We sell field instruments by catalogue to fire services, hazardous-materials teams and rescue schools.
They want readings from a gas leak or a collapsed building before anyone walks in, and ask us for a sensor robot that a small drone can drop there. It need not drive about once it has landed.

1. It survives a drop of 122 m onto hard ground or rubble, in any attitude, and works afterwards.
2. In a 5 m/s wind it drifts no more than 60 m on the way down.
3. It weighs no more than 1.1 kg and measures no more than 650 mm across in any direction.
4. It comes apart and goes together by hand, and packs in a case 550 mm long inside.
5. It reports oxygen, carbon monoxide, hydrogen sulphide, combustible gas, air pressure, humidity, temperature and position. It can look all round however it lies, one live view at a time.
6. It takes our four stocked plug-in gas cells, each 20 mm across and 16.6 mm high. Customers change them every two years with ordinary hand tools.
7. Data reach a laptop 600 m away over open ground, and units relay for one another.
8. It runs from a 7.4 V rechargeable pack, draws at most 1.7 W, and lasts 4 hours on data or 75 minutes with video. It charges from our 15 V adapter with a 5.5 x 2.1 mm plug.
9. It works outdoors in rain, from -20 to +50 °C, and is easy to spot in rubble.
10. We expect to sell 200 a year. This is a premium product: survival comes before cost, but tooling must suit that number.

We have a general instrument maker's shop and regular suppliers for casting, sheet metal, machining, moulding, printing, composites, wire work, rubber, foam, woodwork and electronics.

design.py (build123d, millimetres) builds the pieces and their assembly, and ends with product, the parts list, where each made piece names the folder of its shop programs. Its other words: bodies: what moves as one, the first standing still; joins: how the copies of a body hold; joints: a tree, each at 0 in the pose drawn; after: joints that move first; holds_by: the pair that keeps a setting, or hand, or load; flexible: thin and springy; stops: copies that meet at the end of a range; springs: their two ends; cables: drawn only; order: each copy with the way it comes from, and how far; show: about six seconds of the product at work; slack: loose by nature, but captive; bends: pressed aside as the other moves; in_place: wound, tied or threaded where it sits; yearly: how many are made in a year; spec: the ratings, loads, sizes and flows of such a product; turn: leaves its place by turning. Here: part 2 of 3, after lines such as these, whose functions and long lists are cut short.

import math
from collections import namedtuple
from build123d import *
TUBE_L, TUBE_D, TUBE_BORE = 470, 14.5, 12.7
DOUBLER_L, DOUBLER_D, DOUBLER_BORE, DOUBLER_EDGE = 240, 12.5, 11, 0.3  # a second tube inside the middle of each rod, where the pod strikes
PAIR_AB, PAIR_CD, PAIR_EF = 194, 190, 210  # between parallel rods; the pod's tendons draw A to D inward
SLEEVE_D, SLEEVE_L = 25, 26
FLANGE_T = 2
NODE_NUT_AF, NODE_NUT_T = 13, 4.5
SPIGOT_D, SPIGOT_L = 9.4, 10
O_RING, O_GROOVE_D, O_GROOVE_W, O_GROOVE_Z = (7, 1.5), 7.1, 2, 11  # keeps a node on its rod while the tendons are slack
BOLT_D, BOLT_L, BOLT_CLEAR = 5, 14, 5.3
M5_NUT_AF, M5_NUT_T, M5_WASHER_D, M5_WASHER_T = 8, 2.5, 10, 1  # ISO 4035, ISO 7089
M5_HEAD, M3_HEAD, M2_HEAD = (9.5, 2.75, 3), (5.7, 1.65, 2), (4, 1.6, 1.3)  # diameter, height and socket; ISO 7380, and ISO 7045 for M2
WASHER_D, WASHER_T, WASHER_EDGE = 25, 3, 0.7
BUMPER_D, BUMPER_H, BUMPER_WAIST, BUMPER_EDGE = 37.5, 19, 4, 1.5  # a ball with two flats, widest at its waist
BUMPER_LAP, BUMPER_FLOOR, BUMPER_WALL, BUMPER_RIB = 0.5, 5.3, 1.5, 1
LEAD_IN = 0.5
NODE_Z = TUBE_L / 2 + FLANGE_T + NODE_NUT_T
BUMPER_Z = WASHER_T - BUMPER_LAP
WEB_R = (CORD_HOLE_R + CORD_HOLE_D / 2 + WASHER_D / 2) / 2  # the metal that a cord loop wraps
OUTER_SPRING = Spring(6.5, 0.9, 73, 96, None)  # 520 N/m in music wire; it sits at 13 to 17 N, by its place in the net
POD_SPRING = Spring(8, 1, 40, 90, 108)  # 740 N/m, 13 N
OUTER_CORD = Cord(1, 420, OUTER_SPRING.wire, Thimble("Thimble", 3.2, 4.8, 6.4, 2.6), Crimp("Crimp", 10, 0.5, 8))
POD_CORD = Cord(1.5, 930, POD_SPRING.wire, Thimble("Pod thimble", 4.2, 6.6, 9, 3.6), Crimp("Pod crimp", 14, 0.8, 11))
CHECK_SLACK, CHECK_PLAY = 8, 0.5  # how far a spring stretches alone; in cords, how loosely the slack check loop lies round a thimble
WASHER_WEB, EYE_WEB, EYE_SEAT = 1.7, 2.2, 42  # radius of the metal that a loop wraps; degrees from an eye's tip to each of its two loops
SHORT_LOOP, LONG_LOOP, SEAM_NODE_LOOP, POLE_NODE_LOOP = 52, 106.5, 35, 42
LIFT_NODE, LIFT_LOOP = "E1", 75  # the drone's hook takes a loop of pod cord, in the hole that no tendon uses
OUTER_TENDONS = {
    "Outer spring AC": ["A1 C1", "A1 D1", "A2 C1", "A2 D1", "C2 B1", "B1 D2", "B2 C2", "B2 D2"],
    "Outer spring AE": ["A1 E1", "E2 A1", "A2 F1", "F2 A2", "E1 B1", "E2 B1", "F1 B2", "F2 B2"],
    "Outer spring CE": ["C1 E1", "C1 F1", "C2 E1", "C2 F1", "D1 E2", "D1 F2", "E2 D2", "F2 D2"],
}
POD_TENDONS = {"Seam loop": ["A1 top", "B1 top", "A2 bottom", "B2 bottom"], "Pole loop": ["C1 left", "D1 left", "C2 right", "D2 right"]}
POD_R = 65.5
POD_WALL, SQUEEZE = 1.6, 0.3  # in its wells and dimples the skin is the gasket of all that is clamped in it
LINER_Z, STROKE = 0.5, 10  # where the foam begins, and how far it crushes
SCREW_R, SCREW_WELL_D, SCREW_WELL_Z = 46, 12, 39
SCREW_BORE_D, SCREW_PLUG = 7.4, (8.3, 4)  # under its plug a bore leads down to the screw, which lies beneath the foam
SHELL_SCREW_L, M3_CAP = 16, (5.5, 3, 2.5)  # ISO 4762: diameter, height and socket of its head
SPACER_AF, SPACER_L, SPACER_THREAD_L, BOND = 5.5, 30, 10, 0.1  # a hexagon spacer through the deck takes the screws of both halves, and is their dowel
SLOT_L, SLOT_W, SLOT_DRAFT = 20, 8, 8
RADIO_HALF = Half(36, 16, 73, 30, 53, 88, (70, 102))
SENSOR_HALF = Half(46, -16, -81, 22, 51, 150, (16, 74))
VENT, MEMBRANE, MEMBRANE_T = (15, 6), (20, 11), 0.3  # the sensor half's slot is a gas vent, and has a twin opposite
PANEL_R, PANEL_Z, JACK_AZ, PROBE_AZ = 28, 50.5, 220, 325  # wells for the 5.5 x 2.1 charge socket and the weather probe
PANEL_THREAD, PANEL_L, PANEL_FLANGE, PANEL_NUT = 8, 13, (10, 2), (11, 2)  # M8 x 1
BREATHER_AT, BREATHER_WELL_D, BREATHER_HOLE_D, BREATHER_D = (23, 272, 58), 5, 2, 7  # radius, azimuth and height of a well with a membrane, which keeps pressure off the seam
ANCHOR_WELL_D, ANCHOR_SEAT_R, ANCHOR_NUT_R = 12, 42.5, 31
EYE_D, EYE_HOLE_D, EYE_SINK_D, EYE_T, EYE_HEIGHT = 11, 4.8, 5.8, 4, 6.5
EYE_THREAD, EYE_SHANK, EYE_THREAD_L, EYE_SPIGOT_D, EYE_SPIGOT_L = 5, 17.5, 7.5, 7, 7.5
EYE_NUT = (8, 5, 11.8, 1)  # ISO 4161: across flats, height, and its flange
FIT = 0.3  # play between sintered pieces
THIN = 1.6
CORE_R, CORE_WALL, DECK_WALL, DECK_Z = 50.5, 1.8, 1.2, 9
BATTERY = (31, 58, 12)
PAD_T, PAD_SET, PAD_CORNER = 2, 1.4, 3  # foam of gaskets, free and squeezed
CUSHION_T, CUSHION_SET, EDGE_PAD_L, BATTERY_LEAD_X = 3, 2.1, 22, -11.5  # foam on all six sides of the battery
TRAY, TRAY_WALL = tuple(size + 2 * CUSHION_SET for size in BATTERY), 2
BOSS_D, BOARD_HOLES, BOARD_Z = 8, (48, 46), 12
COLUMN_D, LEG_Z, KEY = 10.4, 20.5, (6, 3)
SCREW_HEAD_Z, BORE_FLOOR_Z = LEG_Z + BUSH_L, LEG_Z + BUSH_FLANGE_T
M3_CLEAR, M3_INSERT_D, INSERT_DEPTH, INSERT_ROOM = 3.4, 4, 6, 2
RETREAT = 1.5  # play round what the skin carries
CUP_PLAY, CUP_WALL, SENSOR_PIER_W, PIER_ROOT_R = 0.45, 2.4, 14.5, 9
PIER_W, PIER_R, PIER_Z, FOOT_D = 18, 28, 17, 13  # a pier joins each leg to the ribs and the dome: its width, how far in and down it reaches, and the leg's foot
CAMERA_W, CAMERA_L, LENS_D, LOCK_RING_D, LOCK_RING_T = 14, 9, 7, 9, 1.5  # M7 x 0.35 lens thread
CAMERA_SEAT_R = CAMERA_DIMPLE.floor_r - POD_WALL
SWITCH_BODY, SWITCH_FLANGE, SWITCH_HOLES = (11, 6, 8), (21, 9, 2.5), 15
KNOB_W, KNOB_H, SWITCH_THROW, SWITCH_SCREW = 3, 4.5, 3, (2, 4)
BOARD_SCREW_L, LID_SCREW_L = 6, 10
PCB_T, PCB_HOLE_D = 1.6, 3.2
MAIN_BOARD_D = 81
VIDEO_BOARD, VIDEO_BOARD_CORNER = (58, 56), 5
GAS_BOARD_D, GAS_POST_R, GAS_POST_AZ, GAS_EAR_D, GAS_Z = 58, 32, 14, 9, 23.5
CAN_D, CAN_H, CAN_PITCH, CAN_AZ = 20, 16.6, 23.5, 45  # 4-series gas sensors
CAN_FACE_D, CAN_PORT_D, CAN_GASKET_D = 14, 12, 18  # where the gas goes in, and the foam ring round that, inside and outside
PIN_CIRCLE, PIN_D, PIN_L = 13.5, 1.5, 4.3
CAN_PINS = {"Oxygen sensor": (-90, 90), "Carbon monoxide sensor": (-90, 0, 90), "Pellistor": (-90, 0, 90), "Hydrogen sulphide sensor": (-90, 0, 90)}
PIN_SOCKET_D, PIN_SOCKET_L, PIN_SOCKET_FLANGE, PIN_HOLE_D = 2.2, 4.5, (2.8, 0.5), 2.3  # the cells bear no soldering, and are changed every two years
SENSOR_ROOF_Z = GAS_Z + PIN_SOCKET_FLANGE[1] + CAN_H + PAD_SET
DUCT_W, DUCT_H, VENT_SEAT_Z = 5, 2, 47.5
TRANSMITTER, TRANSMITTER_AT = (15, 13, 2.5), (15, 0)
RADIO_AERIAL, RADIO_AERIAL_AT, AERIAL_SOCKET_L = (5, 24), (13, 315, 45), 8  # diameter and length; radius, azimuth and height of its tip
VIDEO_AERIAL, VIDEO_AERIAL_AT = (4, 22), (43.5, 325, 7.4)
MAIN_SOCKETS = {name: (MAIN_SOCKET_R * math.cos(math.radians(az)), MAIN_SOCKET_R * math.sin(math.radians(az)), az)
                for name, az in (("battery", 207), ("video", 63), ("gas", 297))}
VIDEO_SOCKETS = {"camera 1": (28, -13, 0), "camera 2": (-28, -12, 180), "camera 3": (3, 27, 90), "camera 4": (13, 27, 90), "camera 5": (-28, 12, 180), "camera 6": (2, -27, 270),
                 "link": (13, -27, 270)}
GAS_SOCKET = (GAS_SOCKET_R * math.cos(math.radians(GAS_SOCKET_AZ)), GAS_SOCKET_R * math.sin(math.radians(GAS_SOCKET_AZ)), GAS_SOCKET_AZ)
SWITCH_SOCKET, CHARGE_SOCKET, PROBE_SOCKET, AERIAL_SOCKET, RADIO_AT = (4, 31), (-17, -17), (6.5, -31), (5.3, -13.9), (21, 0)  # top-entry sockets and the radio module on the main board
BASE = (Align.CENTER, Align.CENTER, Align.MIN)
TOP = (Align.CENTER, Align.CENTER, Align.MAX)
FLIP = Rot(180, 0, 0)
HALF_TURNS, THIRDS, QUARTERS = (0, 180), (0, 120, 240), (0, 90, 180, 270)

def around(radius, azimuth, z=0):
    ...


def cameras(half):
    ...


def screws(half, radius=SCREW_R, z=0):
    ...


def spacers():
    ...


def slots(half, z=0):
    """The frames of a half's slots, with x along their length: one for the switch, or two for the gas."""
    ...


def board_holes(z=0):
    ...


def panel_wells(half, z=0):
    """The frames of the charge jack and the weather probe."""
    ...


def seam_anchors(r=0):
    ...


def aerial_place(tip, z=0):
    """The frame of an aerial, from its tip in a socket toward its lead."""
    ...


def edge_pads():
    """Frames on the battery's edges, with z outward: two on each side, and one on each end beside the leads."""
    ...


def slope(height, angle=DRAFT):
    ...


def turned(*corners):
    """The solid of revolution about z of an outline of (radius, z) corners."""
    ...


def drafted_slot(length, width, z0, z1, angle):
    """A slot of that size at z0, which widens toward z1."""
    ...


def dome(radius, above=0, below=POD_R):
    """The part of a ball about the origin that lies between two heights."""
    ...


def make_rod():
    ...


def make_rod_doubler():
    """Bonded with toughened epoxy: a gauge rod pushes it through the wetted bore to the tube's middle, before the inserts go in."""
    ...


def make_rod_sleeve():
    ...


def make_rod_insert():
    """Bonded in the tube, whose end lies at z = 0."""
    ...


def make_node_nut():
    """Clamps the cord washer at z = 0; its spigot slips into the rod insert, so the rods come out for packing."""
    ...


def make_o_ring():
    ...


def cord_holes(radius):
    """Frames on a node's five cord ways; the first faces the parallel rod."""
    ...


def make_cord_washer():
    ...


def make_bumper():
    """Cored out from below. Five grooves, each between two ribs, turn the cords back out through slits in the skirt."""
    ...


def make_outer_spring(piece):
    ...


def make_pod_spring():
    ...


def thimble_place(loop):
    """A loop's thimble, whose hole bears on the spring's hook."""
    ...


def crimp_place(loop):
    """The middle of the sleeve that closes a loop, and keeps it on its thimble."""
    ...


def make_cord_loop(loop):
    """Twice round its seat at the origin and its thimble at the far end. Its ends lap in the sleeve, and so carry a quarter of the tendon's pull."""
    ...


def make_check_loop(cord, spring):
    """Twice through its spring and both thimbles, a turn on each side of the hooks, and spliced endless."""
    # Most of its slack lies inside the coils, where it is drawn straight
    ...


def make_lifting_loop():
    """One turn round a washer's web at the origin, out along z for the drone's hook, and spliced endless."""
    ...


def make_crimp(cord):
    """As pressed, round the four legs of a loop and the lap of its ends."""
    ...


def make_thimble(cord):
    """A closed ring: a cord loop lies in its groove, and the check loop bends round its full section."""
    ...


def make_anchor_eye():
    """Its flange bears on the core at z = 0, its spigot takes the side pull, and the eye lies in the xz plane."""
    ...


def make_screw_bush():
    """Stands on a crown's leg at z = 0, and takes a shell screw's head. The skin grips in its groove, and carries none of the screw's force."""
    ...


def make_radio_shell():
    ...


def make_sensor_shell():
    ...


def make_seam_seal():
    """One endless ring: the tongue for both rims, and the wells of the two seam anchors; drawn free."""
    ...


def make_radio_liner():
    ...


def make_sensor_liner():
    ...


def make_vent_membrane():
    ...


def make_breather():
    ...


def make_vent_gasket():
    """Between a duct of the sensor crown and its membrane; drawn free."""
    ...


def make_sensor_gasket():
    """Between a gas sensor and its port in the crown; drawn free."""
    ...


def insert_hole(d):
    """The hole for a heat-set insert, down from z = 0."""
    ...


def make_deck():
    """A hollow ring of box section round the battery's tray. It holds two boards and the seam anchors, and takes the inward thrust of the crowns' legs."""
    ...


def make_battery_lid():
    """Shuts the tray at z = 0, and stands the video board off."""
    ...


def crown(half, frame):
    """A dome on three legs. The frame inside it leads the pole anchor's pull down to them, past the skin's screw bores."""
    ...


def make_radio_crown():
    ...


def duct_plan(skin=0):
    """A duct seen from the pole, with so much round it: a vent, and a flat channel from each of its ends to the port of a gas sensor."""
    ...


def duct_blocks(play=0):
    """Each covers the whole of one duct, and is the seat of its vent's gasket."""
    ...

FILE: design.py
def ducts():
    """The two ducts, each with the room that the dome leaves for its vent's gasket and the skin over it."""
    floor = VENT_SEAT_Z - THIN - DUCT_H
    with BuildPart() as duct:
        with BuildSketch(Plane.XY.offset(floor)):
            add(duct_plan())
        extrude(amount=DUCT_H)
        with BuildSketch(slots(SENSOR_HALF, floor)[0]):
            SlotOverall(*VENT)
        extrude(amount=VENT_SEAT_Z - floor)
        with Locations(slots(SENSOR_HALF)[0]):
            add(drafted_slot(SLOT_L + 2 * POD_WALL + FIT, SLOT_W + 2 * POD_WALL + FIT, VENT_SEAT_Z, POD_R, SLOT_DRAFT))
        with Locations([Pos(side * CAN_PITCH / 2, -CAN_PITCH / 2, SENSOR_ROOF_Z) for side in (1, -1)]):
            Cylinder(DUCT_W / 2 - FIT, floor - SENSOR_ROOF_Z, align=BASE)
    return [Rot(0, 0, turn) * duct.part for turn in HALF_TURNS]


def sensor_frame():
    """A cup round each gas sensor, all four grown into one block, and three piers, each of which straddles an ear of the gas board."""
    pocket = CAN_D / 2 + CUP_PLAY
    with BuildPart() as frame:
        with BuildSketch(Plane.XY.offset(ANCHOR_NUT_R)):
            Circle(CAN_PITCH / 2)
            with Locations(can_places()):
                Circle(pocket + CUP_WALL)
        extrude(amount=CORE_R)
        add(dome(CORE_R, SENSOR_ROOF_Z - PAD_T))
        with BuildSketch(*[place * Rot(90, 0, 0) for place in screws(SENSOR_HALF, 0)]):
            Polygon((PIER_ROOT_R, ANCHOR_NUT_R), (PIER_R, GAS_Z), (SCREW_R - PIER_W / 2 + THIN, PIER_Z), (CORE_R, PIER_Z), (CORE_R, CORE_R), (PIER_ROOT_R, CORE_R), align=None)
        extrude(amount=SENSOR_PIER_W / 2, both=True)
        with Locations(can_places()):
            add(turned((0, 0), (pocket, 0), (pocket, SENSOR_ROOF_Z - PAD_SET), (CAN_GASKET_D / 2, SENSOR_ROOF_Z), (0, SENSOR_ROOF_Z)), mode=Mode.SUBTRACT)
        with BuildSketch():
            Circle(GAS_BOARD_D / 2 + RETREAT)
            with Locations([FLIP * place * FLIP for place in gas_board_holes()]):
                SlotCenterPoint((-GAS_EAR_D, 0), (0, 0), GAS_EAR_D + 2 * CUP_PLAY)
        extrude(amount=GAS_Z, mode=Mode.SUBTRACT)
    return frame.part


def make_sensor_crown():
    """Its roof keeps the gas sensors in their sockets, its cups surround them, and its ducts bring them outside air only."""
    with BuildPart() as part:
        add(crown(SENSOR_HALF, sensor_frame()))
        add(duct_blocks())
        add(ducts(), mode=Mode.SUBTRACT)
        with Locations([FLIP * place for place in gas_board_holes(-GAS_Z)]):
            add(insert_hole(M3_INSERT_D), mode=Mode.SUBTRACT)
    return part.part


def make_battery_pad():
    """Drawn free; the tray and its lid squeeze each pad by 30%."""
    with BuildPart() as pad:
        with BuildSketch():
            RectangleRounded(BATTERY[0], BATTERY[1], PAD_CORNER)
        extrude(amount=CUSHION_T)
    return pad.part


def make_edge_pad():
    with BuildPart() as pad:
        with BuildSketch():
            RectangleRounded(EDGE_PAD_L, BATTERY[2], PAD_CORNER)
        extrude(amount=CUSHION_T)
    return pad.part


# ================================================================ boards, bare
def make_main_board():
    with BuildPart() as board:
        Cylinder(MAIN_BOARD_D / 2, PCB_T, align=BASE)
        with Locations(board_holes()):
            Hole(PCB_HOLE_D / 2)
    return board.part


def make_video_board():
    with BuildPart() as board:
        with BuildSketch():
            RectangleRounded(*VIDEO_BOARD, VIDEO_BOARD_CORNER)
        extrude(amount=PCB_T)
        with Locations(board_holes()):
            Hole(PCB_HOLE_D / 2)
    return board.part


def gas_board_holes(z=0):
    return [around(GAS_POST_R, GAS_POST_AZ + k, z) for k in THIRDS]


def can_places():
    """The four gas sensors, under the gas board."""
    return [around(CAN_PITCH / math.sqrt(2), CAN_AZ + k) for k in QUARTERS]


def pin_places():
    """Their pins, by sensor."""
    return {name: [place * around(PIN_CIRCLE / 2, azimuth) for azimuth in pins] for (name, pins), place in zip(CAN_PINS.items(), can_places())}


def make_gas_board():
    with BuildPart() as board:
        with BuildSketch() as outline:
            Circle(GAS_BOARD_D / 2)
            with Locations(gas_board_holes()):
                SlotCenterPoint((-GAS_EAR_D, 0), (0, 0), GAS_EAR_D)
            fillet([v for v in outline.vertices() if abs(math.hypot(v.X, v.Y) - GAS_BOARD_D / 2) < 0.01 and abs(v.Y) > 0.01], 1.5)
        extrude(amount=PCB_T)
        with Locations(gas_board_holes()):
            Hole(PCB_HOLE_D / 2)
        with Locations([place for pins in pin_places().values() for place in pins]):
            Hole(PIN_HOLE_D / 2)
    return board.part


# ================================================================ bought units and standard parts
def make_camera():
    """The body's front lies at z = 0, and the threaded lens barrel looks along z."""
    with BuildPart() as camera:
        Box(CAMERA_W, CAMERA_W, CAMERA_L, align=TOP)
        fillet(camera.edges().filter_by(Axis.Z), 1.5)
        Cylinder(LENS_D / 2, POD_WALL + LOCK_RING_T - SQUEEZE, align=BASE)
        with Locations((0, 0, POD_WALL + LOCK_RING_T - SQUEEZE)):
            Cone(1.5, LENS_D / 2 - 0.8, 0.6, align=TOP, mode=Mode.SUBTRACT)
    return camera.part


def make_lock_ring():
    with BuildPart() as ring:
        Cylinder(LOCK_RING_D / 2, LOCK_RING_T, align=BASE)
        Hole(LENS_D / 2)
    return ring.part


def make_gas_sensor(pins):
    with BuildPart() as can:
        Cylinder(CAN_D / 2, CAN_H, align=BASE)
        chamfer(can.edges().sort_by(Axis.Z)[-1], 0.5)
        with Locations((0, 0, CAN_H)):
            Cylinder(CAN_FACE_D / 2, 0.4, align=TOP, mode=Mode.SUBTRACT)
        with Locations([around(PIN_CIRCLE / 2, azimuth) for azimuth in pins]):
            Cylinder(PIN_D / 2, PIN_L, align=TOP)
    return can.part


def make_pin_socket():
    """Its flange lies on the board at z = 0."""
    with BuildPart() as socket:
        Cylinder(PIN_SOCKET_FLANGE[0] / 2, PIN_SOCKET_FLANGE[1], align=BASE)
        Cylinder(PIN_SOCKET_D / 2, PIN_SOCKET_L, align=TOP)
        Hole(PIN_D / 2)
    return socket.part


def make_battery():
    with BuildPart() as battery:
        Box(*BATTERY)
        fillet(battery.edges().filter_by(Axis.Y), 2)
    return battery.part


def make_transmitter():
    with BuildPart() as module:
        Box(*TRANSMITTER, align=BASE)
    return module.part


def make_aerial(d, length):
    """From its tip at z = 0 to its lead."""
    with BuildPart() as aerial:
        Cylinder(d / 2, length, align=BASE)
        fillet(aerial.edges().sort_by(Axis.Z)[0], d / 4)
    return aerial.part


def make_switch_body():
    """Its flange seals on the skin at z = 0."""
    with BuildPart() as body:
        Box(*SWITCH_BODY, align=TOP)
        with BuildSketch():
            SlotOverall(*SWITCH_FLANGE[:2])
        extrude(amount=-SWITCH_FLANGE[2])
        with GridLocations(SWITCH_HOLES, 0, 2, 1):
            Hole(SWITCH_SCREW[0] / 2)
        with Locations((0, 0, -3)):
            Box(KNOB_W + SWITCH_THROW, KNOB_W + 0.2, KNOB_H, align=BASE, mode=Mode.SUBTRACT)
            Box(KNOB_W + SWITCH_THROW + 2, KNOB_W + 1.2, 1.6, align=BASE, mode=Mode.SUBTRACT)
    return body.part


def make_switch_slider():
    with BuildPart() as slider:
        with Locations((0, 0, -2.9)):
            Box(KNOB_W, KNOB_W, KNOB_H + 2.9, align=BASE)
            Box(KNOB_W + 2, KNOB_W + 1, 1.4, align=BASE)
    return slider.part


def panel_body(*front):
    """An M8 panel fitting whose flange bears at z = 0."""
    return turned((0, -PANEL_L), (3.25, -PANEL_L), (3.25, -8), (PANEL_THREAD / 2, -8), (PANEL_THREAD / 2, 0), (PANEL_FLANGE[0] / 2, 0), (PANEL_FLANGE[0] / 2, PANEL_FLANGE[1]), *front)


def make_jack():
    return panel_body((2.85, 2), (2.85, -7), (1, -7), (1, 1), (0, 1))


def make_jack_cap():
    """Its head lies on the jack's flange at z = 0."""
    with BuildPart() as cap:
        add(turned((0, 0), (1.8, 0), (1.8, -5), (2.6, -5), (2.85 + SQUEEZE, -4), (2.85 + SQUEEZE, 0), (PANEL_FLANGE[0] / 2, 0), (PANEL_FLANGE[0] / 2, 1.2), (0, 1.2)))
        Box(1.5, 6, 4, align=BASE)
    return cap.part


def make_probe():
    return panel_body((3.5, 2), (3.5, 4), (2.5, 5), (0, 5))


def make_screw_plug():
    d, length = SCREW_PLUG
    return turned((0, 0), (d / 2, 0), (d / 2, -length / 2), (d / 2 - LEAD_IN, -length), (0, -length))


def make_shell_screw():
    head_d, head_h, socket = M3_CAP
    with BuildPart() as screw:
        Cylinder(head_d / 2, head_h, align=BASE)
        Cylinder(3 / 2, SHELL_SCREW_L, align=TOP)
        chamfer([screw.edges().sort_by(Axis.Z)[end] for end in (0, -1)], 0.3)
        with BuildSketch(Plane.XY.offset(head_h)):
            RegularPolygon(socket / 2, 6, major_radius=False)
        extrude(amount=-0.55 * head_h, mode=Mode.SUBTRACT)
    return screw.part


def make_spacer():
    with BuildPart() as spacer:
        with BuildSketch():
            RegularPolygon(SPACER_AF / 2, 6, major_radius=False)
        extrude(amount=SPACER_L / 2, both=True)
        with Locations(Pos(0, 0, SPACER_L / 2), FLIP * Pos(0, 0, SPACER_L / 2)):
            Hole(3 / 2, SPACER_THREAD_L)
    return spacer.part


def make_flange_nut():
    across_flats, height, flange_d, flange_t = EYE_NUT
    with BuildPart() as nut:
        add([make_nut(EYE_THREAD, across_flats, height), make_ring(EYE_THREAD, flange_d, 0, flange_t)])
    return nut.part


def make_screw(d, length, head_d, head_h, socket):
    """A button or pan head on z = 0, with a hexagon socket."""
    with BuildPart() as screw:
        with BuildSketch(Plane.XZ):
            with BuildLine():
                rim = Polyline((0, head_h), (0, -length), (0.38 * d, -length), (d / 2, 0.12 * d - length), (d / 2, 0), (head_d / 2, 0), (head_d / 2, 0.15 * head_h))
                crest = Line((0.22 * head_d, head_h), (0, head_h))
                RadiusArc(rim @ 1, crest @ 0, -0.6 * head_d)
            make_face()
        revolve(axis=Axis.Z)
        with BuildSketch(Plane.XY.offset(head_h)):
            RegularPolygon(socket / 2, 6, major_radius=False)
        extrude(amount=-0.6 * head_h, mode=Mode.SUBTRACT)
    return screw.part


def make_nut(d, across_flats, height):
    with BuildPart() as nut:
        with BuildSketch():
            RegularPolygon(across_flats / 2, 6, major_radius=False)
        extrude(amount=height)
        Hole(d / 2)
    return nut.part


def make_ring(bore, outside, z0, z1):
    """A plain washer, a gasket or a heat-set insert."""
    return turned((bore / 2, z0), (outside / 2, z0), (outside / 2, z1), (bore / 2, z1))


# ================================================================ where things stand
# In the net's own frame rods A and B lie along y, C and D along x, and E and F along z; each rod's x points outward.
RODS_IN_NET = {
    "A": Plane((-PAIR_AB / 2, 0, 0), (-1, 0, 0), (0, 1, 0)), "B": Plane((PAIR_AB / 2, 0, 0), (1, 0, 0), (0, 1, 0)),
    "C": Plane((0, 0, -PAIR_CD / 2), (0, 0, -1), (-1, 0, 0)), "D": Plane((0, 0, PAIR_CD / 2), (0, 0, 1), (-1, 0, 0)),
    "E": Plane((0, PAIR_EF / 2, 0), (0, 1, 0), (0, 0, -1)), "F": Plane((0, -PAIR_EF / 2, 0), (0, -1, 0), (0, 0, -1)),
}
BALL_Z = NODE_Z + BUMPER_Z + BUMPER_WAIST  # from a rod's middle to a bumper's centre


def standing():
    """Sets the net on the floor, on the closed triangle of the lower bumpers of B, D and F."""
    b, d, f = (RODS_IN_NET[rod].from_local_coords((0, 0, -BALL_Z)) for rod in "BDF")
    up = (f - b).cross(d - b).normalized()
    return Pos(0, 0, BUMPER_D / 2 - up.dot(b)) * Location(Plane((0, 0, 0), d - f, up)).inverse()


NET = standing()
RODS = {rod: NET * Location(plane) for rod, plane in RODS_IN_NET.items()}
NODES = {rod + end: place * turn * Pos(0, 0, NODE_Z) for rod, place in RODS.items() for end, turn in (("1", Location()), ("2", FLIP))}
POD = NET * Location(Plane((0, 0, 0), (0, 1, 0), (1, 0, 0)))
RADIO, SENSOR = POD, POD * FLIP
HALVES = ((RADIO, RADIO_HALF), (SENSOR, SENSOR_HALF))
MAIN, VIDEO = RADIO * Pos(0, 0, BOARD_Z), SENSOR * Pos(0, 0, BOARD_Z)
GAS_BOARD = SENSOR * Pos(0, 0, GAS_Z) * FLIP
SWITCH = RADIO * slots(RADIO_HALF, RADIO_HALF.slot_z - POD_WALL)[0]
JACK, PROBE = (RADIO * place for place in panel_wells(RADIO_HALF, PANEL_Z))
CAMERAS = [side * place * Pos(0, 0, CAMERA_SEAT_R) for side, half in HALVES for place in cameras(half)]
SHELL_SCREWS = [side * place for side, half in HALVES for place in screws(half)]
# Each eye is held in the plane of its two tendons while its nut is tightened
ANCHORS = {"top": POD * seam_anchors()[0], "bottom": POD * seam_anchors()[1], "right": RADIO * Rot(0, 0, 90), "left": SENSOR * Rot(0, 0, 90)}
LIFTING = NODES[LIFT_NODE] * cord_holes(WEB_R)[0] * Pos(0, 0, WASHER_T / 2) * Rot(0, 90, 0)


def at(place, x=0, y=0, z=0):
    return (place * Pos(x, y, z)).position


def way(place, x=0, y=0, z=1):
    return at(place, x, y, z) - place.position


Loop = namedtuple("Loop", "piece body place length bight cord twist")
Tendon = namedtuple("Tendon", "piece place loops")


def centre(end):
    return NODES[end].position if end in NODES else at(ANCHORS[end], z=ANCHOR_SEAT_R + EYE_HEIGHT)


def seat(end, other):
    """What a tendon wraps at one end: its body, the point, and a direction in the loop's plane."""
    if end in NODES:
        webs = [at(NODES[end] * hole, z=WASHER_T / 2) for hole in cord_holes(WEB_R)]
        return "rod " + end[0], min(webs, key=lambda web: (web - centre(other)).length), way(NODES[end])
    side = math.copysign(EYE_SEAT, (centre(other) - centre(end)).dot(way(ANCHORS[end], 1, 0, 0)))
    return "pod", centre(end) + way(ANCHORS[end] * Rot(0, side, 0)) * (EYE_D + EYE_HOLE_D) / 4, way(ANCHORS[end], 0, 1, 0)


def span(ends):
    near, far = ends.split()
    return (seat(near, far)[1] - seat(far, near)[1]).length


def tendon(ends, cord, near_piece, near_length, spring_piece, spring, far_piece):
    near, far = ends.split()
    (body_a, a, plane_a), (body_b, b, plane_b) = seat(near, far), seat(far, near)
    along = (b - a).normalized()
    across_a, across_b = ((v - along * v.dot(along)).normalized() for v in (plane_a, plane_b))
    far_web, twist = (EYE_WEB, 90) if body_b == "pod" else (WASHER_WEB, 0)  # an eye stands square to the washer
    untwisted = across_b.rotate(Axis((0, 0, 0), along), twist)
    between = across_a + untwisted * math.copysign(1, across_a.dot(untwisted) + 1e-6)  # the hooks lie square to both loops, as nearly as they can
    place = Location(Plane(a + along * near_length, between.cross(along), along))
    return Tendon(spring_piece, place, [
        Loop(near_piece, body_a, Location(Plane(a, across_a, along)), near_length, WASHER_WEB + cord.d / 2, cord, 0),
        Loop(far_piece, body_b, Location(Plane(b, across_b, -along)), span(ends) - near_length - spring.fitted, far_web + cord.d / 2, cord, twist)])


OUTER_SPRINGS = {piece: OUTER_SPRING._replace(fitted=span(group[0]) - SHORT_LOOP - LONG_LOOP) for piece, group in OUTER_TENDONS.items()}
OUTER = [tendon(ends, OUTER_CORD, "Short loop", SHORT_LOOP, piece, OUTER_SPRINGS[piece], "Long loop") for piece, group in OUTER_TENDONS.items() for ends in group]
INNER = [*[tendon(ends, POD_CORD, "Seam node loop", SEAM_NODE_LOOP, "Pod spring", POD_SPRING, "Seam loop") for ends in POD_TENDONS["Seam loop"]],
         *[tendon(ends, POD_CORD, "Pole node loop", POLE_NODE_LOOP, "Pod spring", POD_SPRING, "Pole loop") for ends in POD_TENDONS["Pole loop"]]]
LOOPS = {}  # by the name of the copy
for each in [loop for t in OUTER + INNER for loop in t.loops]:
    LOOPS[f"{each.piece}-{sum(loop.piece == each.piece for loop in LOOPS.values()) + 1}"] = each


def loops(piece):
    """The placed copies of one size of cord loop."""
    found = [loop for loop in LOOPS.values() if loop.piece == piece]
    shape = make_cord_loop(found[0])
    return [loop.place * shape for loop in found]


def crimps(cord):
    shape = make_crimp(cord)
    return [loop.place * crimp_place(loop) * shape for loop in LOOPS.values() if loop.cord is cord]


def thimbles(cord):
    shape = make_thimble(cord)
    return [loop.place * thimble_place(loop) * shape for loop in LOOPS.values() if loop.cord is cord]


def outer_springs(piece):
    shape = make_outer_spring(piece)
    return [t.place * shape for t in OUTER if t.piece == piece]


def check_loops(piece):
    """The placed check loops of one length of outer spring."""
    shape = make_check_loop(OUTER_CORD, OUTER_SPRINGS[piece])
    return [t.place * shape for t in OUTER if t.piece == piece]


if __name__ == "__main__":
    rod, doubler, rod_insert, sleeve = make_rod(), make_rod_doubler(), make_rod_insert(), make_rod_sleeve()
    node_nut, o_ring, cord_washer, bumper = make_node_nut(), make_o_ring(), make_cord_washer(), make_bumper()

    bolt, bumper_nut, bolt_washer = make_screw(BOLT_D, BOLT_L, *M5_HEAD), make_nut(BOLT_D, M5_NUT_AF, M5_NUT_T), make_ring(BOLT_CLEAR, M5_WASHER_D, 0, M5_WASHER_T)
    pod_spring, pod_check_loop = make_pod_spring(), make_check_loop(POD_CORD, POD_SPRING)
    eye, eye_nut, sensor_gasket, spacer, screw_bush = make_anchor_eye(), make_flange_nut(), make_sensor_gasket(), make_spacer(), make_screw_bush()
    camera, lock_ring, pin_socket, panel_nut = make_camera(), make_lock_ring(), make_pin_socket(), make_nut(PANEL_THREAD, *PANEL_NUT)
    pad, edge_pad, membrane, vent_gasket = make_battery_pad(), make_edge_pad(), make_vent_membrane(), make_vent_gasket()
    m3_insert = make_ring(3, M3_INSERT_D, -INSERT_DEPTH, 0)
    board_screw, lid_screw = (make_screw(3, length, *M3_HEAD) for length in (BOARD_SCREW_L, LID_SCREW_L))
    shell_screw, screw_plug, switch_screw = make_shell_screw(), make_screw_plug(), make_screw(*SWITCH_SCREW, *M2_HEAD)
    cans = [GAS_BOARD * place * FLIP * Pos(0, 0, PIN_SOCKET_FLANGE[1]) * make_gas_sensor(pins) for place, pins in zip(can_places(), CAN_PINS.values())]
    assembly = Compound(children=[
        *[place * rod for place in RODS.values()],  # Rod
        *[place * doubler for place in RODS.values()],  # Rod doubler
        *[node * Pos(0, 0, -NODE_NUT_T - FLANGE_T) * rod_insert for node in NODES.values()],  # Rod insert
        *[RODS[name] * sleeve for name in "AB"],  # Rod sleeve
        *[node * node_nut for node in NODES.values()],  # Node nut
        *[node * Pos(0, 0, -O_GROOVE_Z) * o_ring for node in NODES.values()],  # O-ring
        *[node * cord_washer for node in NODES.values()],  # Cord washer
        *[node * Pos(0, 0, WASHER_T) * bumper_nut for node in NODES.values()],  # Bumper nut
        *[node * Pos(0, 0, BUMPER_Z) * bumper for node in NODES.values()],  # Bumper
        *[node * Pos(0, 0, BUMPER_Z + BUMPER_FLOOR) * bolt_washer for node in NODES.values()],  # Bolt washer
        *[node * Pos(0, 0, BUMPER_Z + BUMPER_FLOOR + M5_WASHER_T) * bolt for node in NODES.values()],  # Node bolt, thread lock
        *outer_springs("Outer spring AC"),  # Outer spring AC
        *outer_springs("Outer spring AE"),  # Outer spring AE
        *outer_springs("Outer spring CE"),  # Outer spring CE
        *[t.place * pod_spring for t in INNER],  # Pod spring
        *loops("Short loop"),  # Short loop
        *loops("Long loop"),  # Long loop
        *loops("Seam node loop"),  # Seam node loop
        *loops("Seam loop"),  # Seam loop
        *loops("Pole node loop"),  # Pole node loop
        *loops("Pole loop"),  # Pole loop
        *check_loops("Outer spring AC"),  # Check loop AC
        *check_loops("Outer spring AE"),  # Check loop AE
        *check_loops("Outer spring CE"),  # Check loop CE
        *[t.place * pod_check_loop for t in INNER],  # Pod check loop
        *thimbles(OUTER_CORD),  # Thimble
        *thimbles(POD_CORD),  # Pod thimble
        *crimps(OUTER_CORD),  # Crimp
        *crimps(POD_CORD),  # Pod crimp
        LIFTING * make_lifting_loop(),  # Lifting loop-1
        RADIO * make_radio_shell(),  # Radio shell-1
        SENSOR * make_sensor_shell(),  # Sensor shell-1
        RADIO * make_radio_liner(),  # Radio liner-1
        SENSOR * make_sensor_liner(),  # Sensor liner-1
        POD * make_seam_seal(),  # Seam seal-1
        RADIO * around(*BREATHER_AT) * Pos(0, 0, -POD_WALL) * make_breather(),  # Breather membrane-1
        *[SENSOR * place * membrane for place in slots(SENSOR_HALF, SENSOR_HALF.slot_z - POD_WALL)],  # Vent membrane
        *[SENSOR * place * vent_gasket for place in slots(SENSOR_HALF, VENT_SEAT_Z)],  # Vent gasket
        *[SENSOR * place * Pos(0, 0, SENSOR_ROOF_Z - PAD_T) * sensor_gasket for place in can_places()],  # Sensor gasket
        *[POD * place * spacer for place in spacers()],  # Spacer
        *[place * Pos(0, 0, LEG_Z) * screw_bush for place in SHELL_SCREWS],  # Screw bush
        *[place * Pos(0, 0, SCREW_HEAD_Z) * shell_screw for place in SHELL_SCREWS],  # Shell screw, thread lock
        *[place * Pos(0, 0, SCREW_WELL_Z) * screw_plug for place in SHELL_SCREWS],  # Screw plug
        *[place * Pos(0, 0, ANCHOR_SEAT_R) * eye for place in ANCHORS.values()],  # Anchor eye
        *[place * Pos(0, 0, ANCHOR_NUT_R) * FLIP * eye_nut for place in ANCHORS.values()],  # Anchor nut, thread lock
        POD * make_deck(),  # Deck-1
        RADIO * make_radio_crown(),  # Radio crown-1
        SENSOR * make_sensor_crown(),  # Sensor crown-1
        *[RADIO * place * m3_insert for place in board_holes(BOARD_Z)],  # Insert
        *[SENSOR * place * m3_insert for place in board_holes(TRAY[2] / 2)],  # Insert
        *[GAS_BOARD * place * m3_insert for place in gas_board_holes()],  # Insert
        POD * make_battery(),  # Battery-1
        *[side * Pos(0, 0, TRAY[2] / 2 - CUSHION_T) * pad for side in (RADIO, SENSOR)],  # Battery pad
        *[POD * place * Pos(0, 0, CUSHION_SET - CUSHION_T) * edge_pad for place in edge_pads()],  # Edge pad
        SENSOR * Pos(0, 0, TRAY[2] / 2) * make_battery_lid(),  # Battery lid-1
        MAIN * make_main_board(),  # Main board-1
        VIDEO * make_video_board(),  # Video board-1
        VIDEO * Pos(*TRANSMITTER_AT, PCB_T) * make_transmitter(),  # Video transmitter-1
        POD * aerial_place(VIDEO_AERIAL_AT) * make_aerial(*VIDEO_AERIAL),  # Video aerial-1
        RADIO * aerial_place(RADIO_AERIAL_AT) * make_aerial(*RADIO_AERIAL),  # Radio aerial-1
        GAS_BOARD * make_gas_board(),  # Gas board-1
        *[GAS_BOARD * place * FLIP * pin_socket for pins in pin_places().values() for place in pins],  # Pin socket
        cans[0],  # Oxygen sensor-1
        cans[1],  # Carbon monoxide sensor-1
        cans[2],  # Pellistor-1
        cans[3],  # Hydrogen sulphide sensor-1
        *[RADIO * place * board_screw for place in board_holes(BOARD_Z + PCB_T)],  # Board screw, thread lock
        *[GAS_BOARD * place * board_screw for place in gas_board_holes(PCB_T)],  # Board screw, thread lock
        *[SENSOR * place * lid_screw for place in board_holes(BOARD_Z + PCB_T)],  # Lid screw, thread lock
        *[place * camera for place in CAMERAS],  # Camera
        *[place * Pos(0, 0, POD_WALL - SQUEEZE) * lock_ring for place in CAMERAS],  # Lens lock ring
        SWITCH * make_switch_body(),  # Power switch-1
        SWITCH * Pos(-SWITCH_THROW / 2, 0, 0) * make_switch_slider(),  # Switch slider-1
        *[SWITCH * Pos(x * SWITCH_HOLES / 2, 0, POD_WALL - SQUEEZE) * switch_screw for x in (1, -1)],  # Switch screw, thread lock
        JACK * make_jack(),  # Charge jack-1
        JACK * Pos(0, 0, PANEL_FLANGE[1]) * make_jack_cap(),  # Jack cap-1
        PROBE * make_probe(),  # Weather probe-1
        *[place * Pos(0, 0, SQUEEZE - POD_WALL) * FLIP * panel_nut for place in (JACK, PROBE)],  # Panel nut, thread lock
    ])


# ================================================================ how it moves
# Rods and pod float in the net with all six freedoms and no guides; each has here the path that it takes in a landing
# A lower rod leans over, while its foot skids outward. An upper rod sinks with little turn, about an axis far outside. The pod can sink as far as the floor.
UP = Vector(0, 0, 1)
Hinge = namedtuple("Hinge", "at axis rebound landing")  # from the rod's lower bumper: x along the floor toward its upper one, z up
LOWER_HINGE = Hinge((-6, 0, 85), (0.2, 1, 0.2), -3, 19)
UPPER_HINGE = Hinge((-490, 650, 145), (0.94, 1, -0.27), -1.5, 7.5)
HINGES = {name: LOWER_HINGE if name in "BDF" else UPPER_HINGE for name in RODS}
POD_RISE, POD_SINK, POD_SWING = 39, 153, 20
LANDING = (0.85, -90)  # squash and stroke from 10 m/s; no tendon stretches by more than 18%
PAIRS = list(zip(list(LOOPS)[::2], list(LOOPS)[1::2]))  # the two loops of each tendon
STRADDLED = dict(zip(PAIRS[len(OUTER):], "EEFFAABB"))  # the rod that stands between each pod tendon and its twin
PRESSED_ASIDE = 18  # how far that rod, as it passes, turns a tendon's loop at the node
PRESSED_OVER = 2 * [(50, 0), (58, 0), (56, 0.3), (50, 0)]  # and each loop at the pod, with the share by which it slips up the rod
HEADINGS = {name: Location(Plane(at(place, z=-BALL_Z), way(place) - UP * way(place).Z, UP)) for name, place in RODS.items()}
LEANS = {name: Axis(at(HEADINGS[name], *hinge.at), way(HEADINGS[name], *hinge.axis)) for name, hinge in HINGES.items()}
POLE_AXIS = Axis(POD.position, way(POD))


def turn_about(axis, angle):
    return Pos(axis.position) * Location((0, 0, 0), axis.direction, angle) * Pos(-axis.position)


def on_floor(loop):
    """The three tendons between the feet stay on the floor."""
    return max(loop.place.position.Z, at(loop.place, z=loop.length).Z) < BUMPER_D


def swivel(name, toward):
    """The joint values that point a cord loop in a direction of its own body."""
    along, toward = way(LOOPS[name].place), toward.normalized()
    tilt_axis = along.cross(min((Vector(1, 0, 0), Vector(0, 1, 0), UP), key=lambda v: abs(v.dot(along)))).normalized()
    return {f"{name} swivel.tilt": round(math.degrees(math.atan2(toward.dot(tilt_axis.cross(along)), toward.dot(along))), 1),
            f"{name} swivel.lean": round(math.degrees(math.asin(toward.dot(tilt_axis))), 1)}


def knee(pair, moved):
    """Where a tendon's far loop ends: on the straight line between its seats, unless the rod that it straddles presses it aside."""
    near, far = (LOOPS[name] for name in pair)
    a, b = ((moved[loop.body] * loop.place).position for loop in (near, far))
    point = b + (a - b).normalized() * far.length
    if pair not in STRADDLED:
        return point
    name = STRADDLED[pair]
    rod, clear = moved["rod " + name] * RODS[name], ((SLEEVE_D if name in "AB" else TUBE_D) + POD_CORD.thimble.rim) / 2
    side = (far.place.position - RODS[name].position).dot(way(far.place).cross(way(RODS[name])))
    away = ((a - b).cross(way(rod)) * side).normalized()
    return point + away * 2.5 * max(0, clear - (b - rod.position).dot(away))


def pose(squash, stroke, swing=0):
    """Joint values for a share of the landing's squash and a place of the pod; each cord loop swivels to follow its tendon."""
    moved = {"rod " + name: turn_about(axis, squash * HINGES[name].landing) for name, axis in LEANS.items()}
    moved["pod"] = Pos(0, 0, stroke) * turn_about(POLE_AXIS, swing)
    move = {f"rod {name} lean": squash * hinge.landing for name, hinge in HINGES.items()} | {"pod.slide": stroke, "pod.turn": swing}
    for pair in PAIRS:
        for name in pair:
            move |= swivel(name, (moved[LOOPS[name].body].inverse() * Pos(knee(pair, moved))).position - LOOPS[name].place.position)
    return move


def aside(rods):
    """Joint values for the pod tendons that straddle these rods, as a rod that moves far presses them aside: at the pod, out of the upright plane that it sweeps."""
    move = {}
    for (pair, rod), (over, slip) in zip(STRADDLED.items(), PRESSED_OVER):
        to_eye, normal = LOOPS[pair[1]].place.position - RODS[rod].position, way(RODS[rod]).cross(UP)
        outward = (normal * normal.dot(to_eye)).normalized() + way(RODS[rod]) * slip
        for name, away, angle in zip(pair * (rod in rods), (to_eye, outward), (PRESSED_ASIDE, over)):
            along = way(LOOPS[name].place)
            move |= swivel(name, along + (away - along * away.dot(along)).normalized() * slope(1, angle))
    return move


def level(*bodies):
    """Joint values for the tendons that run from some bodies to a foot, as they lie at the bottom of a landing."""
    landed = pose(1, -POD_SINK)
    to_foot = [pair for pair in PAIRS for name, mate in (pair, pair[::-1]) if LOOPS[name].body in bodies and LOOPS[mate].place.position.Z < BUMPER_D]
    return {joint: landed[joint] for pair in to_foot for name in pair for joint in (f"{name} swivel.tilt", f"{name} swivel.lean")}


# The lower rods lie down first, and make room for the rest
LOWER_RODS = [f"rod {name}" for name, hinge in HINGES.items() if hinge is LOWER_HINGE]
LAID_DOWN = {f"{rod} lean": LOWER_HINGE.landing for rod in LOWER_RODS} | aside("BF") | level(*LOWER_RODS)


def copies(piece, numbers):
    return [f"{piece}-{k}" for k in numbers]


def put(names, direction, travel):
    return {"put": [names] if isinstance(names, str) else names, "from": direction, "travel": travel}


def lead(d, finish, start, *between, end):
    """A lead inside the pod. start and end are a point and the way that the lead runs there."""
    points = [start[0], *between, end[0]]
    ways = [start[1], *[((c - b).normalized() + (b - a).normalized()).normalized() for a, b, c in zip(points, points[1:], points[2:])], end[1]]
    return {"d": d, "finish": finish, "through": [["pod", point, direction] for point, direction in zip(points, ways)]}


def cores(d, pitch, colours, azimuth, start, *between, end):
    """The cores of a lead, side by side, square to an azimuth of the pod."""
    shifts = [way(POD * Rot(0, 0, azimuth), 0, pitch * (k - (len(colours) - 1) / 2), 0) for k in range(len(colours))]
    return [lead(d, colour + " rubber", (start[0] + shift, start[1]), *[point + shift for point in between], end=(end[0] + shift, end[1])) for colour, shift in zip(colours, shifts)]


def spot(side, radius, azimuth, z):
    return at(side * around(radius, azimuth, z))


def mouth(board, socket, height, sense=-1):
    """Where a lead runs into a side-entry socket, or out of it."""
    place = board * Pos(socket[0], socket[1], PCB_T + height) * Rot(0, 0, socket[2])
    return place.position, way(place, sense, 0, 0)


def camera_lead(k, *between):
    """From a camera's back; a slack bight lets the camera retreat."""
    return lead(1.4, "black rubber", (at(CAMERAS[k - 1], CAMERA_W / 4, 0, -CAMERA_L), way(CAMERAS[k - 1], 0.4, 0, -0.9)),
                *[spot(SENSOR, *point) for point in between], end=mouth(VIDEO, VIDEO_SOCKETS[f"camera {k}"], 1.5))


NODE_PIECES = ("Rod insert", "Node nut", "O-ring", "Cord washer", "Bumper nut", "Bumper", "Bolt washer", "Node bolt, thread lock")
ROD_COPIES = {name: [f"Rod-{k + 1}", f"Rod doubler-{k + 1}", *[f"{piece}-{2 * k + end}" for piece in NODE_PIECES for end in (1, 2)],
                     *([f"Rod sleeve-{k + 1}"] if name in "AB" else [])] for k, name in enumerate(RODS)}
SENSORS = [f"{name}-1" for name in CAN_PINS]
PIN_SOCKETS = copies("Pin socket", range(1, sum(map(len, CAN_PINS.values())) + 1))
POD_COPIES = [
    *[f"{piece}-1" for piece in ("Radio shell", "Sensor shell", "Radio liner", "Sensor liner", "Deck", "Radio crown", "Sensor crown", "Battery", "Battery lid", "Main board", "Video board",
                                 "Video transmitter", "Video aerial", "Radio aerial", "Gas board", "Power switch", "Charge jack", "Jack cap", "Weather probe", "Seam seal", "Breather membrane")],
    *SENSORS, *PIN_SOCKETS,
    *[copy for piece, count in {"Shell screw, thread lock": 6, "Screw plug": 6, "Anchor eye": 4, "Anchor nut, thread lock": 4, "Insert": 11, "Battery pad": 2, "Edge pad": 6,
                                "Board screw, thread lock": 7, "Lid screw, thread lock": 4, "Camera": 6, "Lens lock ring": 6, "Switch screw, thread lock": 2, "Panel nut, thread lock": 2,
                                "Spacer": 3, "Screw bush": 6, "Sensor gasket": 4, "Vent membrane": 2, "Vent gasket": 2}.items() for copy in copies(piece, range(1, count + 1))]]
SPRING_COPIES = [copy for piece, group in OUTER_TENDONS.items() for copy in copies(piece, range(1, len(group) + 1))] + copies("Pod spring", range(1, len(INNER) + 1))
CHECK_COPIES = [copy.replace("Outer spring", "Check loop").replace("Pod spring", "Pod check loop") for copy in SPRING_COPIES]
CRIMPS = dict(zip(LOOPS, copies(OUTER_CORD.crimp.piece, range(1, 2 * len(OUTER) + 1)) + copies(POD_CORD.crimp.piece, range(1, 2 * len(INNER) + 1))))
THIMBLES = dict(zip(LOOPS, copies(OUTER_CORD.thimble.piece, range(1, 2 * len(OUTER) + 1)) + copies(POD_CORD.thimble.piece, range(1, 2 * len(INNER) + 1))))
HOOKED = {name: [spring, check] for (name, _), spring, check in zip(PAIRS, SPRING_COPIES, CHECK_COPIES)}  # a spring goes with the loop of its first node
FLOOR_TENDONS = [name for name in HOOKED if on_floor(LOOPS[name])]
POD_HOOKS = list(HOOKED)[len(OUTER):]
OUT_R, OUT_S = way(RADIO), way(SENSOR)
YELLOW, CORD_YELLOW, BLACK, GREY = "#ffc400 plastic", "#f2e23c plastic", "black plastic", "light grey plastic"


def tapped(d, pitch, z0, z1, male=False):
    return {"male": male, "d": d, "pitch": pitch, "from": [0, 0, z0], "to": [0, 0, z1]}


def nylon(cord, form, turn):
    """Bought cord for a loop of two turns, by the length of one."""
    length = 2 * turn + 3 * cord.crimp.length
    return {"bought": f"braided nylon cord {cord.d} mm, {cord.newtons} N, 30% at break, {form}, two turns of {turn:.0f} mm", "material": "nylon cord",
            "finish": CORD_YELLOW, "flexible": True, "grams": round(0.00075 * cord.d**2 * length, 2)}


def check_cord(cord, fitted):
    """A check loop for a spring of that length, with its slack."""
    return nylon(cord, "spliced endless", 2 * (fitted + CHECK_SLACK) + (math.pi - 2) * (cord.thimble.width + cord.d))


def half_steps(name, out, anchor, cameras_of, on_crown=(), on_shell=(), inside=()):
    """A half is built whole, and goes on and comes off by its three screws: for service it hangs on its two tendons, with rods C and D out."""
    numbers = [cameras_of + k for k in range(len(THIRDS))]
    return [
        {"group": f"{name} half", "steps": [
            {"put": [f"{name} crown-1"]}, *on_crown, put(f"{name} liner-1", out, 55),
            {"group": f"{name} shell", "steps": [{"put": [f"{name} shell-1"]}, put(copies("Screw bush", numbers), -out, 30), put(f"Anchor eye-{anchor}", out, 45), *on_shell]},
            put(f"@{name} shell", out, 70), put(f"Anchor nut, thread lock-{anchor}", -out, 35),
            *[step for k in numbers for step in ({"put": [f"Camera-{k}"], "path": [way(CAMERAS[k - 1], z=-STROKE), way(CAMERAS[k - 1], 0, 6, -15)]},
                                                 put(f"Lens lock ring-{k}", way(CAMERAS[k - 1]), 15))], *inside]},
        put(f"@{name} half", out, 40), put(copies("Shell screw, thread lock", numbers), out, 50), put(copies("Screw plug", numbers), out, 20)]


def cap_steps(k, node):
    """A bumper goes on after the cords are threaded; its slits drop over them, and the node nut is run up from behind."""
    return [{"group": f"cap {k}", "steps": [{"put": [f"Bumper-{k}"]}, put(f"Bolt washer-{k}", way(node), 20), put(f"Bumper nut-{k}", -way(node), 20), put(f"Node bolt, thread lock-{k}", way(node), 40)]},
            put(f"@cap {k}", way(node), 25),
            {"group": f"node nut {k}", "steps": [{"put": [f"Node nut-{k}"]}, put(f"O-ring-{k}", -way(node), 10)]}, put(f"@node nut {k}", -way(node), 20)]


def rod_steps(k, name):
    """The two nodes are drawn apart against their springs, and the rod goes in between them from the side."""
    place, ends = RODS[name], {2 * k - 1: NODES[name + "1"], 2 * k: NODES[name + "2"]}
    apart = {f"{piece}-{n}": way(node) * (SPIGOT_L + 1) for n, node in ends.items() for piece in NODE_PIECES[1:]}
    return [{"group": f"rod {name}", "steps": [{"put": [f"Rod-{k}"]}, put(f"Rod doubler-{k}", way(place), TUBE_L),
                                               *([put(f"Rod sleeve-{k}", way(place), TUBE_L / 2 + SLEEVE_L)] if name in "AB" else []),
                                               *[put(f"Rod insert-{n}", way(node), 30) for n, node in ends.items()]]},
            put(f"@rod {name}", way(place, 1, 0, 0), 200) | {"aside": apart}]


# Supply rails:
#   CHARGE 15 V, 0.4 A: the kit's adapter (12 to 32 V does no harm) > jack > blocking diode > charger on the main board, 8.4 V and 0.5 A; the pack's thermistor stops it outside 0 to 40 C.
#   VBAT   7.4 V, 0.3 A: protected 2S pack > battery lead > 1 A fuse > switch lead > slide switch > diode. The jack is never live.
#   +3V3   0.2 A, 0.45 A while it sends: step-down converter on the main board, for the controller, mesh radio, satellite receiver, accelerometer, memory card and weather probe.
#   +3V0   0.08 A: regulator on the gas board, fed by the gas link, for the pellistor's bridge and the amplifiers of the carbon monoxide and hydrogen sulphide cells.
#   +5V    0.2 A: step-down converter on the video board, fed and switched by the video link, for the transmitter and the one camera that is being viewed.
# Each camera's lead brings 5 V and takes its signal to the six-way switch. Gas link and probe lead carry I2C. There is no motor, brake or stop button.
# With converters of an estimated 90% it takes 0.73 W on data (5.5 hours) and 1.84 W with video (2.2 hours). The core gives off 1.39 W of that through 9 K/W, so after 75 minutes of video it is 10 K above the air.
# Battery and gas cells are of the 60 C kind, and the controller rests the video when the gas board reads 60 C and while the radio sends.
# Leads that run to a half are 60 mm longer than drawn, so that they are plugged in with the half lifted; the slack is tucked into the deck's hollow
CABLES = [
    *cores(1.1, 1.25, ("red", "black", "white"), 225, (at(POD, BATTERY_LEAD_X, -BATTERY[1] / 2, -1), way(POD, 0, -1, 0)), at(POD, BATTERY_LEAD_X, -32.5, 4), at(POD, BATTERY_LEAD_X - 1, -33.3, 10), spot(POD, 39.5, 244, 10.8), spot(POD, 44, 233, 11),
           spot(POD, 43, 213, 15), end=mouth(MAIN, MAIN_SOCKETS["battery"], 2.1)),  # battery and its thermistor
    *cores(1.1, 1.25, ("red", "black"), 90, (at(JACK, z=-PANEL_L), OUT_S), end=(at(MAIN, *CHARGE_SOCKET, PCB_T + 4.2), OUT_S)),  # charge
    *cores(1.4, 2, ("red", "red"), 90, (at(SWITCH, z=-SWITCH_BODY[2]), OUT_S), end=(at(MAIN, *SWITCH_SOCKET, PCB_T + 6.6), OUT_S)),  # switch
    *cores(0.8, 1, ("red", "black", "blue", "green"), 0, (at(PROBE, z=-PANEL_L), OUT_S), spot(POD, 28, 305, 28), end=(at(MAIN, *PROBE_SOCKET, PCB_T + 4.3), OUT_S)),  # weather probe
    *cores(0.9, 1.25, ("red", "black", "white", "blue", "green", "grey"), 63, mouth(MAIN, MAIN_SOCKETS["video"], 2.1, 1), spot(POD, 44, 63, 10), spot(POD, 44, 63, -6),
           spot(POD, 39, 65, -14), end=mouth(VIDEO, VIDEO_SOCKETS["link"], 2.1)),  # video link
    *cores(0.9, 1.25, ("red", "black", "blue", "green"), 294, mouth(MAIN, MAIN_SOCKETS["gas"], 2.1, 1), spot(POD, 44, 297, 10), spot(POD, 44, 297, -6), spot(POD, 39, 294, -17),
           end=mouth(GAS_BOARD, GAS_SOCKET, 2.1)),  # gas link
    camera_lead(1, (41.5, 325, -18), (43.5, 325, -10), (43.5, 325, 7), (38, 330, 13.5)),
    camera_lead(2, (41.5, 206, -18), (43.5, 209, -10), (43.5, 209, 7), (39, 203, 13.5)),
    camera_lead(3, (41.5, 83, -18), (43.5, 81, -10), (43.5, 81, 7), (37, 83, 14)),
    camera_lead(4, (39.5, 50, 19), (37, 60, 15.5)),
    camera_lead(5, (39.5, 164, 19), (36.5, 160, 15.5)),
    camera_lead(6, (39.5, 283, 19), (35, 276, 15.5)),
    lead(1.1, "grey rubber", (at(MAIN, *AERIAL_SOCKET, PCB_T + 2), way(POD, 0.6, 0.75, 0.25)), end=(at(RADIO * aerial_place(RADIO_AERIAL_AT, RADIO_AERIAL[1])), OUT_R)),  # radio aerial
    lead(1.1, "grey rubber", (at(VIDEO, TRANSMITTER_AT[0] + TRANSMITTER[0] / 2, TRANSMITTER_AT[1] + 3, PCB_T + 1.5), way(VIDEO, 1, 0, 0)), spot(SENSOR, 36, 15, 17), spot(SENSOR, 41, 29, 19),
         end=(at(POD * aerial_place(VIDEO_AERIAL_AT, VIDEO_AERIAL[1])), OUT_R)),  # video aerial
]

product = {
    "name": "Tensegrity sensor robot, dropped from a drone for outdoor use",
    "yearly": 200,
    "pieces": {
        "Rod": {"bought": "roll-wrapped carbon-fibre tube 14.5 x 12.7, unidirectional over a hoop ply, 134 GPa, cut to 470", "material": "carbon fibre", "finish": "#1e1e20 plastic", "grams": 27},
        "Rod doubler": {"bought": f"roll-wrapped carbon-fibre tube {DOUBLER_D} x {DOUBLER_BORE}, unidirectional over a hoop ply, 134 GPa, sanded, cut to {DOUBLER_L} and chamfered",
                        "material": "carbon fibre", "finish": "#1e1e20 plastic", "grams": 10},
        "Rod insert": {"folder": "rod_insert", "material": "aluminium 6061-T6", "finish": "aluminium"},
        "Rod sleeve": {"folder": "rod_sleeve", "material": "TPU", "finish": YELLOW},
        "Node nut": {"folder": "node_nut", "material": "aluminium 6061-T6", "finish": "black anodised aluminium", "threads": [tapped(BOLT_D, 0.8, 0, -NODE_NUT_T - SPIGOT_L)]},
        "O-ring": {"bought": f"ORING {O_RING[0]}x{O_RING[1]}", "material": "rubber EPDM"},
        "Cord washer": {"folder": "cord_washer", "material": "aluminium 7075-T6", "finish": "aluminium"},
        "Bumper": {"folder": "bumper", "material": "TPU", "finish": YELLOW},
        "Bumper nut": {"bought": "ISO4035 M5", "finish": "stainless steel"},
        "Bolt washer": {"bought": "ISO7089 M5", "finish": "stainless steel"},
        "Node bolt, thread lock": {"bought": f"ISO7380 M5x{BOLT_L}", "finish": "stainless steel"},
        **{piece: {"folder": piece.lower().replace(" ", "_"), "material": "spring steel", "finish": "zinc steel"} for piece in OUTER_SPRINGS},
        "Pod spring": {"folder": "pod_spring", "material": "spring steel", "finish": "zinc steel"},
        **{loop.piece: nylon(loop.cord, "hot-cut", 2 * loop.length + math.pi * (loop.bight + loop.cord.thimble.seat / 2)) for loop in LOOPS.values()},
        **{piece.replace("Outer spring", "Check loop"): check_cord(OUTER_CORD, OUTER_SPRINGS["Outer spring AC"].fitted) for piece in OUTER_SPRINGS},
        "Pod check loop": check_cord(POD_CORD, POD_SPRING.fitted),
        "Lifting loop": {"bought": f"braided nylon cord {POD_CORD.d} mm, {POD_CORD.newtons} N, 30% at break, spliced endless, one turn of {2 * (LIFT_LOOP + math.pi * (WASHER_WEB + POD_CORD.d / 2)):.0f} mm",
                         "material": "nylon cord", "finish": CORD_YELLOW, "flexible": True, "grams": 0.4},
        **{cord.crimp.piece: {"bought": f"aluminium oval crimp sleeve for five {cord.d} mm cords, wall {cord.crimp.wall}, {cord.crimp.length} long", "material": "aluminium",
                              "finish": "aluminium", "grams": grams} for cord, grams in ((OUTER_CORD, 0.14), (POD_CORD, 0.47))},
        **{cord.thimble.piece: {"bought": f"anodised aluminium 7075-T6 ring thimble {cord.thimble.rim} x {cord.thimble.bore} x {cord.thimble.width}", "material": "aluminium 7075-T6",
                                "finish": "aluminium", "grams": grams} for cord, grams in ((OUTER_CORD, 0.08), (POD_CORD, 0.22))},
        "Radio shell": {"folder": "radio_shell", "material": "TPU", "finish": YELLOW},
        "Sensor shell": {"folder": "sensor_shell", "material": "TPU", "finish": YELLOW},
        "Radio liner": {"folder": "radio_liner", "material": "foam", "finish": "black foam"},
        "Sensor liner": {"folder": "sensor_liner", "material": "foam", "finish": "black foam"},
        "Seam seal": {"folder": "seam_seal", "material": "rubber EPDM", "finish": "#ffc400 rubber"},
        "Breather membrane": {"bought": f"water-repelling porous polyurethane vent membrane, {BREATHER_D} across", "material": "TPU", "finish": GREY, "grams": 0.02},
        "Vent membrane": {"bought": "water-repelling porous polyurethane vent membrane {} x {}".format(*MEMBRANE), "material": "TPU", "finish": GREY, "grams": 0.1},
        "Vent gasket": {"folder": "vent_gasket", "material": "foam", "finish": "black foam"},
        "Sensor gasket": {"folder": "sensor_gasket", "material": "foam", "finish": "black foam"},
        "Shell screw, thread lock": {"bought": f"ISO4762 M3x{SHELL_SCREW_L}", "finish": "stainless steel"},
        "Screw bush": {"folder": "screw_bush", "material": "aluminium 7075-T6", "finish": "aluminium"},
        "Spacer": {"bought": f"aluminium hexagon spacer {SPACER_AF} across flats x {SPACER_L}, tapped M3 at both ends", "material": "aluminium", "finish": "aluminium", "grams": 1.8,
                   "threads": [tapped(3, 0.5, end * SPACER_L / 2, end * (SPACER_L / 2 - SPACER_THREAD_L)) for end in (1, -1)]},
        "Screw plug": {"bought": "EPDM blanking plug for an 8 mm hole", "material": "rubber EPDM", "finish": "black rubber", "grams": 0.25},
        "Anchor eye": {"folder": "anchor_eye", "material": "aluminium 7075-T6", "finish": "aluminium", "threads": [tapped(EYE_THREAD, 0.8, EYE_THREAD_L - EYE_SHANK, -EYE_SHANK, male=True)]},
        "Anchor nut, thread lock": {"bought": f"ISO 4161 flange nut M{EYE_THREAD}", "material": "stainless steel 304", "finish": "stainless steel", "grams": 1.8,
                                    "threads": [tapped(EYE_THREAD, 0.8, 0, EYE_NUT[1])]},
        "Insert": {"bought": f"INSERT M3x{INSERT_DEPTH}"},
        "Deck": {"folder": "deck", "material": "PA12", "finish": "dark grey plastic"},
        "Radio crown": {"folder": "radio_crown", "material": "PA12", "finish": "dark grey plastic"},
        "Sensor crown": {"folder": "sensor_crown", "material": "PA12", "finish": "dark grey plastic"},
        "Battery lid": {"folder": "battery_lid", "material": "PA12", "finish": "dark grey plastic"},
        "Battery": {"bought": "LiPo battery pack 2S 7.4 V 0.65 Ah with protection board, balancer and thermistor", "finish": "blue plastic", "grams": 38},
        "Battery pad": {"folder": "battery_pad", "material": "foam", "finish": "black foam"},
        "Edge pad": {"folder": "edge_pad", "material": "foam", "finish": "black foam"},
        "Main board": {"folder": "main_board", "material": "FR4"},
        "Video board": {"folder": "video_board", "material": "FR4"},
        "Gas board": {"folder": "gas_board", "material": "FR4"},
        "Video transmitter": {"bought": "5.8 GHz video transmitter module, 25 mW, 5 V 0.5 W, castellated, with U.FL socket", "finish": "tin", "grams": 2},
        "Video aerial": {"bought": "5.8 GHz sleeve dipole antenna 4 x 22 with U.FL lead", "material": "brass", "finish": "brass", "grams": 0.8},
        "Radio aerial": {"bought": "900 MHz helical whip antenna 5 x 24 with U.FL lead", "material": "copper", "finish": "copper", "grams": 1},

        "Pin socket": {"bought": f"sprung PCB pin receptacle for {PIN_D} mm pins, gold-plated", "material": "brass", "finish": "brass", "grams": 0.08},
        "Oxygen sensor": {"bought": "4-series galvanic oxygen sensor, -20 to 60 C", "finish": "white plastic", "grams": 16},
        "Carbon monoxide sensor": {"bought": "4-series electrochemical carbon monoxide sensor, -20 to 60 C", "finish": "red plastic", "grams": 5},
        "Hydrogen sulphide sensor": {"bought": "4-series electrochemical hydrogen sulphide sensor, -20 to 60 C", "finish": "orange plastic", "grams": 5},
        "Pellistor": {"bought": "4-series flameproof combustible gas sensor 3 V 0.23 W", "finish": "stainless steel", "grams": 22},
        "Board screw, thread lock": {"bought": f"ISO7380 M3x{BOARD_SCREW_L}", "finish": "stainless steel"},
        "Lid screw, thread lock": {"bought": f"ISO7380 M3x{LID_SCREW_L}", "finish": "stainless steel"},
        "Camera": {"bought": "14 mm video camera 5 V 0.45 W with sealed M7 lens and plug lead", "finish": BLACK, "grams": 3,
                   "threads": [tapped(LENS_D, 0.35, 0, POD_WALL + LOCK_RING_T - SQUEEZE, male=True)]},
        "Lens lock ring": {"bought": "lens lock ring M7 x 0.35", "material": "aluminium", "finish": "black anodised aluminium", "grams": 0.1, "threads": [tapped(LENS_D, 0.35, 0, LOCK_RING_T)]},
        "Power switch": {"bought": "sealed slide switch 30 V 3 A with detent and tapped flange", "finish": BLACK, "grams": 1.5,
                         "threads": [{"male": False, "d": SWITCH_SCREW[0], "pitch": 0.4, "from": [x * SWITCH_HOLES / 2, 0, 0], "to": [x * SWITCH_HOLES / 2, 0, -SWITCH_FLANGE[2]]} for x in (1, -1)]},
        "Switch slider": {"bought": "sealed slide switch 30 V 3 A with detent and tapped flange", "finish": YELLOW, "grams": 0.2},
        "Switch screw, thread lock": {"bought": "ISO7045 M{}x{}".format(*SWITCH_SCREW), "finish": "stainless steel"},
        "Charge jack": {"bought": "JACK 5.5x2.1"},
        "Jack cap": {"bought": "silicone sealing cap for a 5.5 x 2.1 socket", "material": "silicone", "finish": "black rubber", "grams": 0.25},
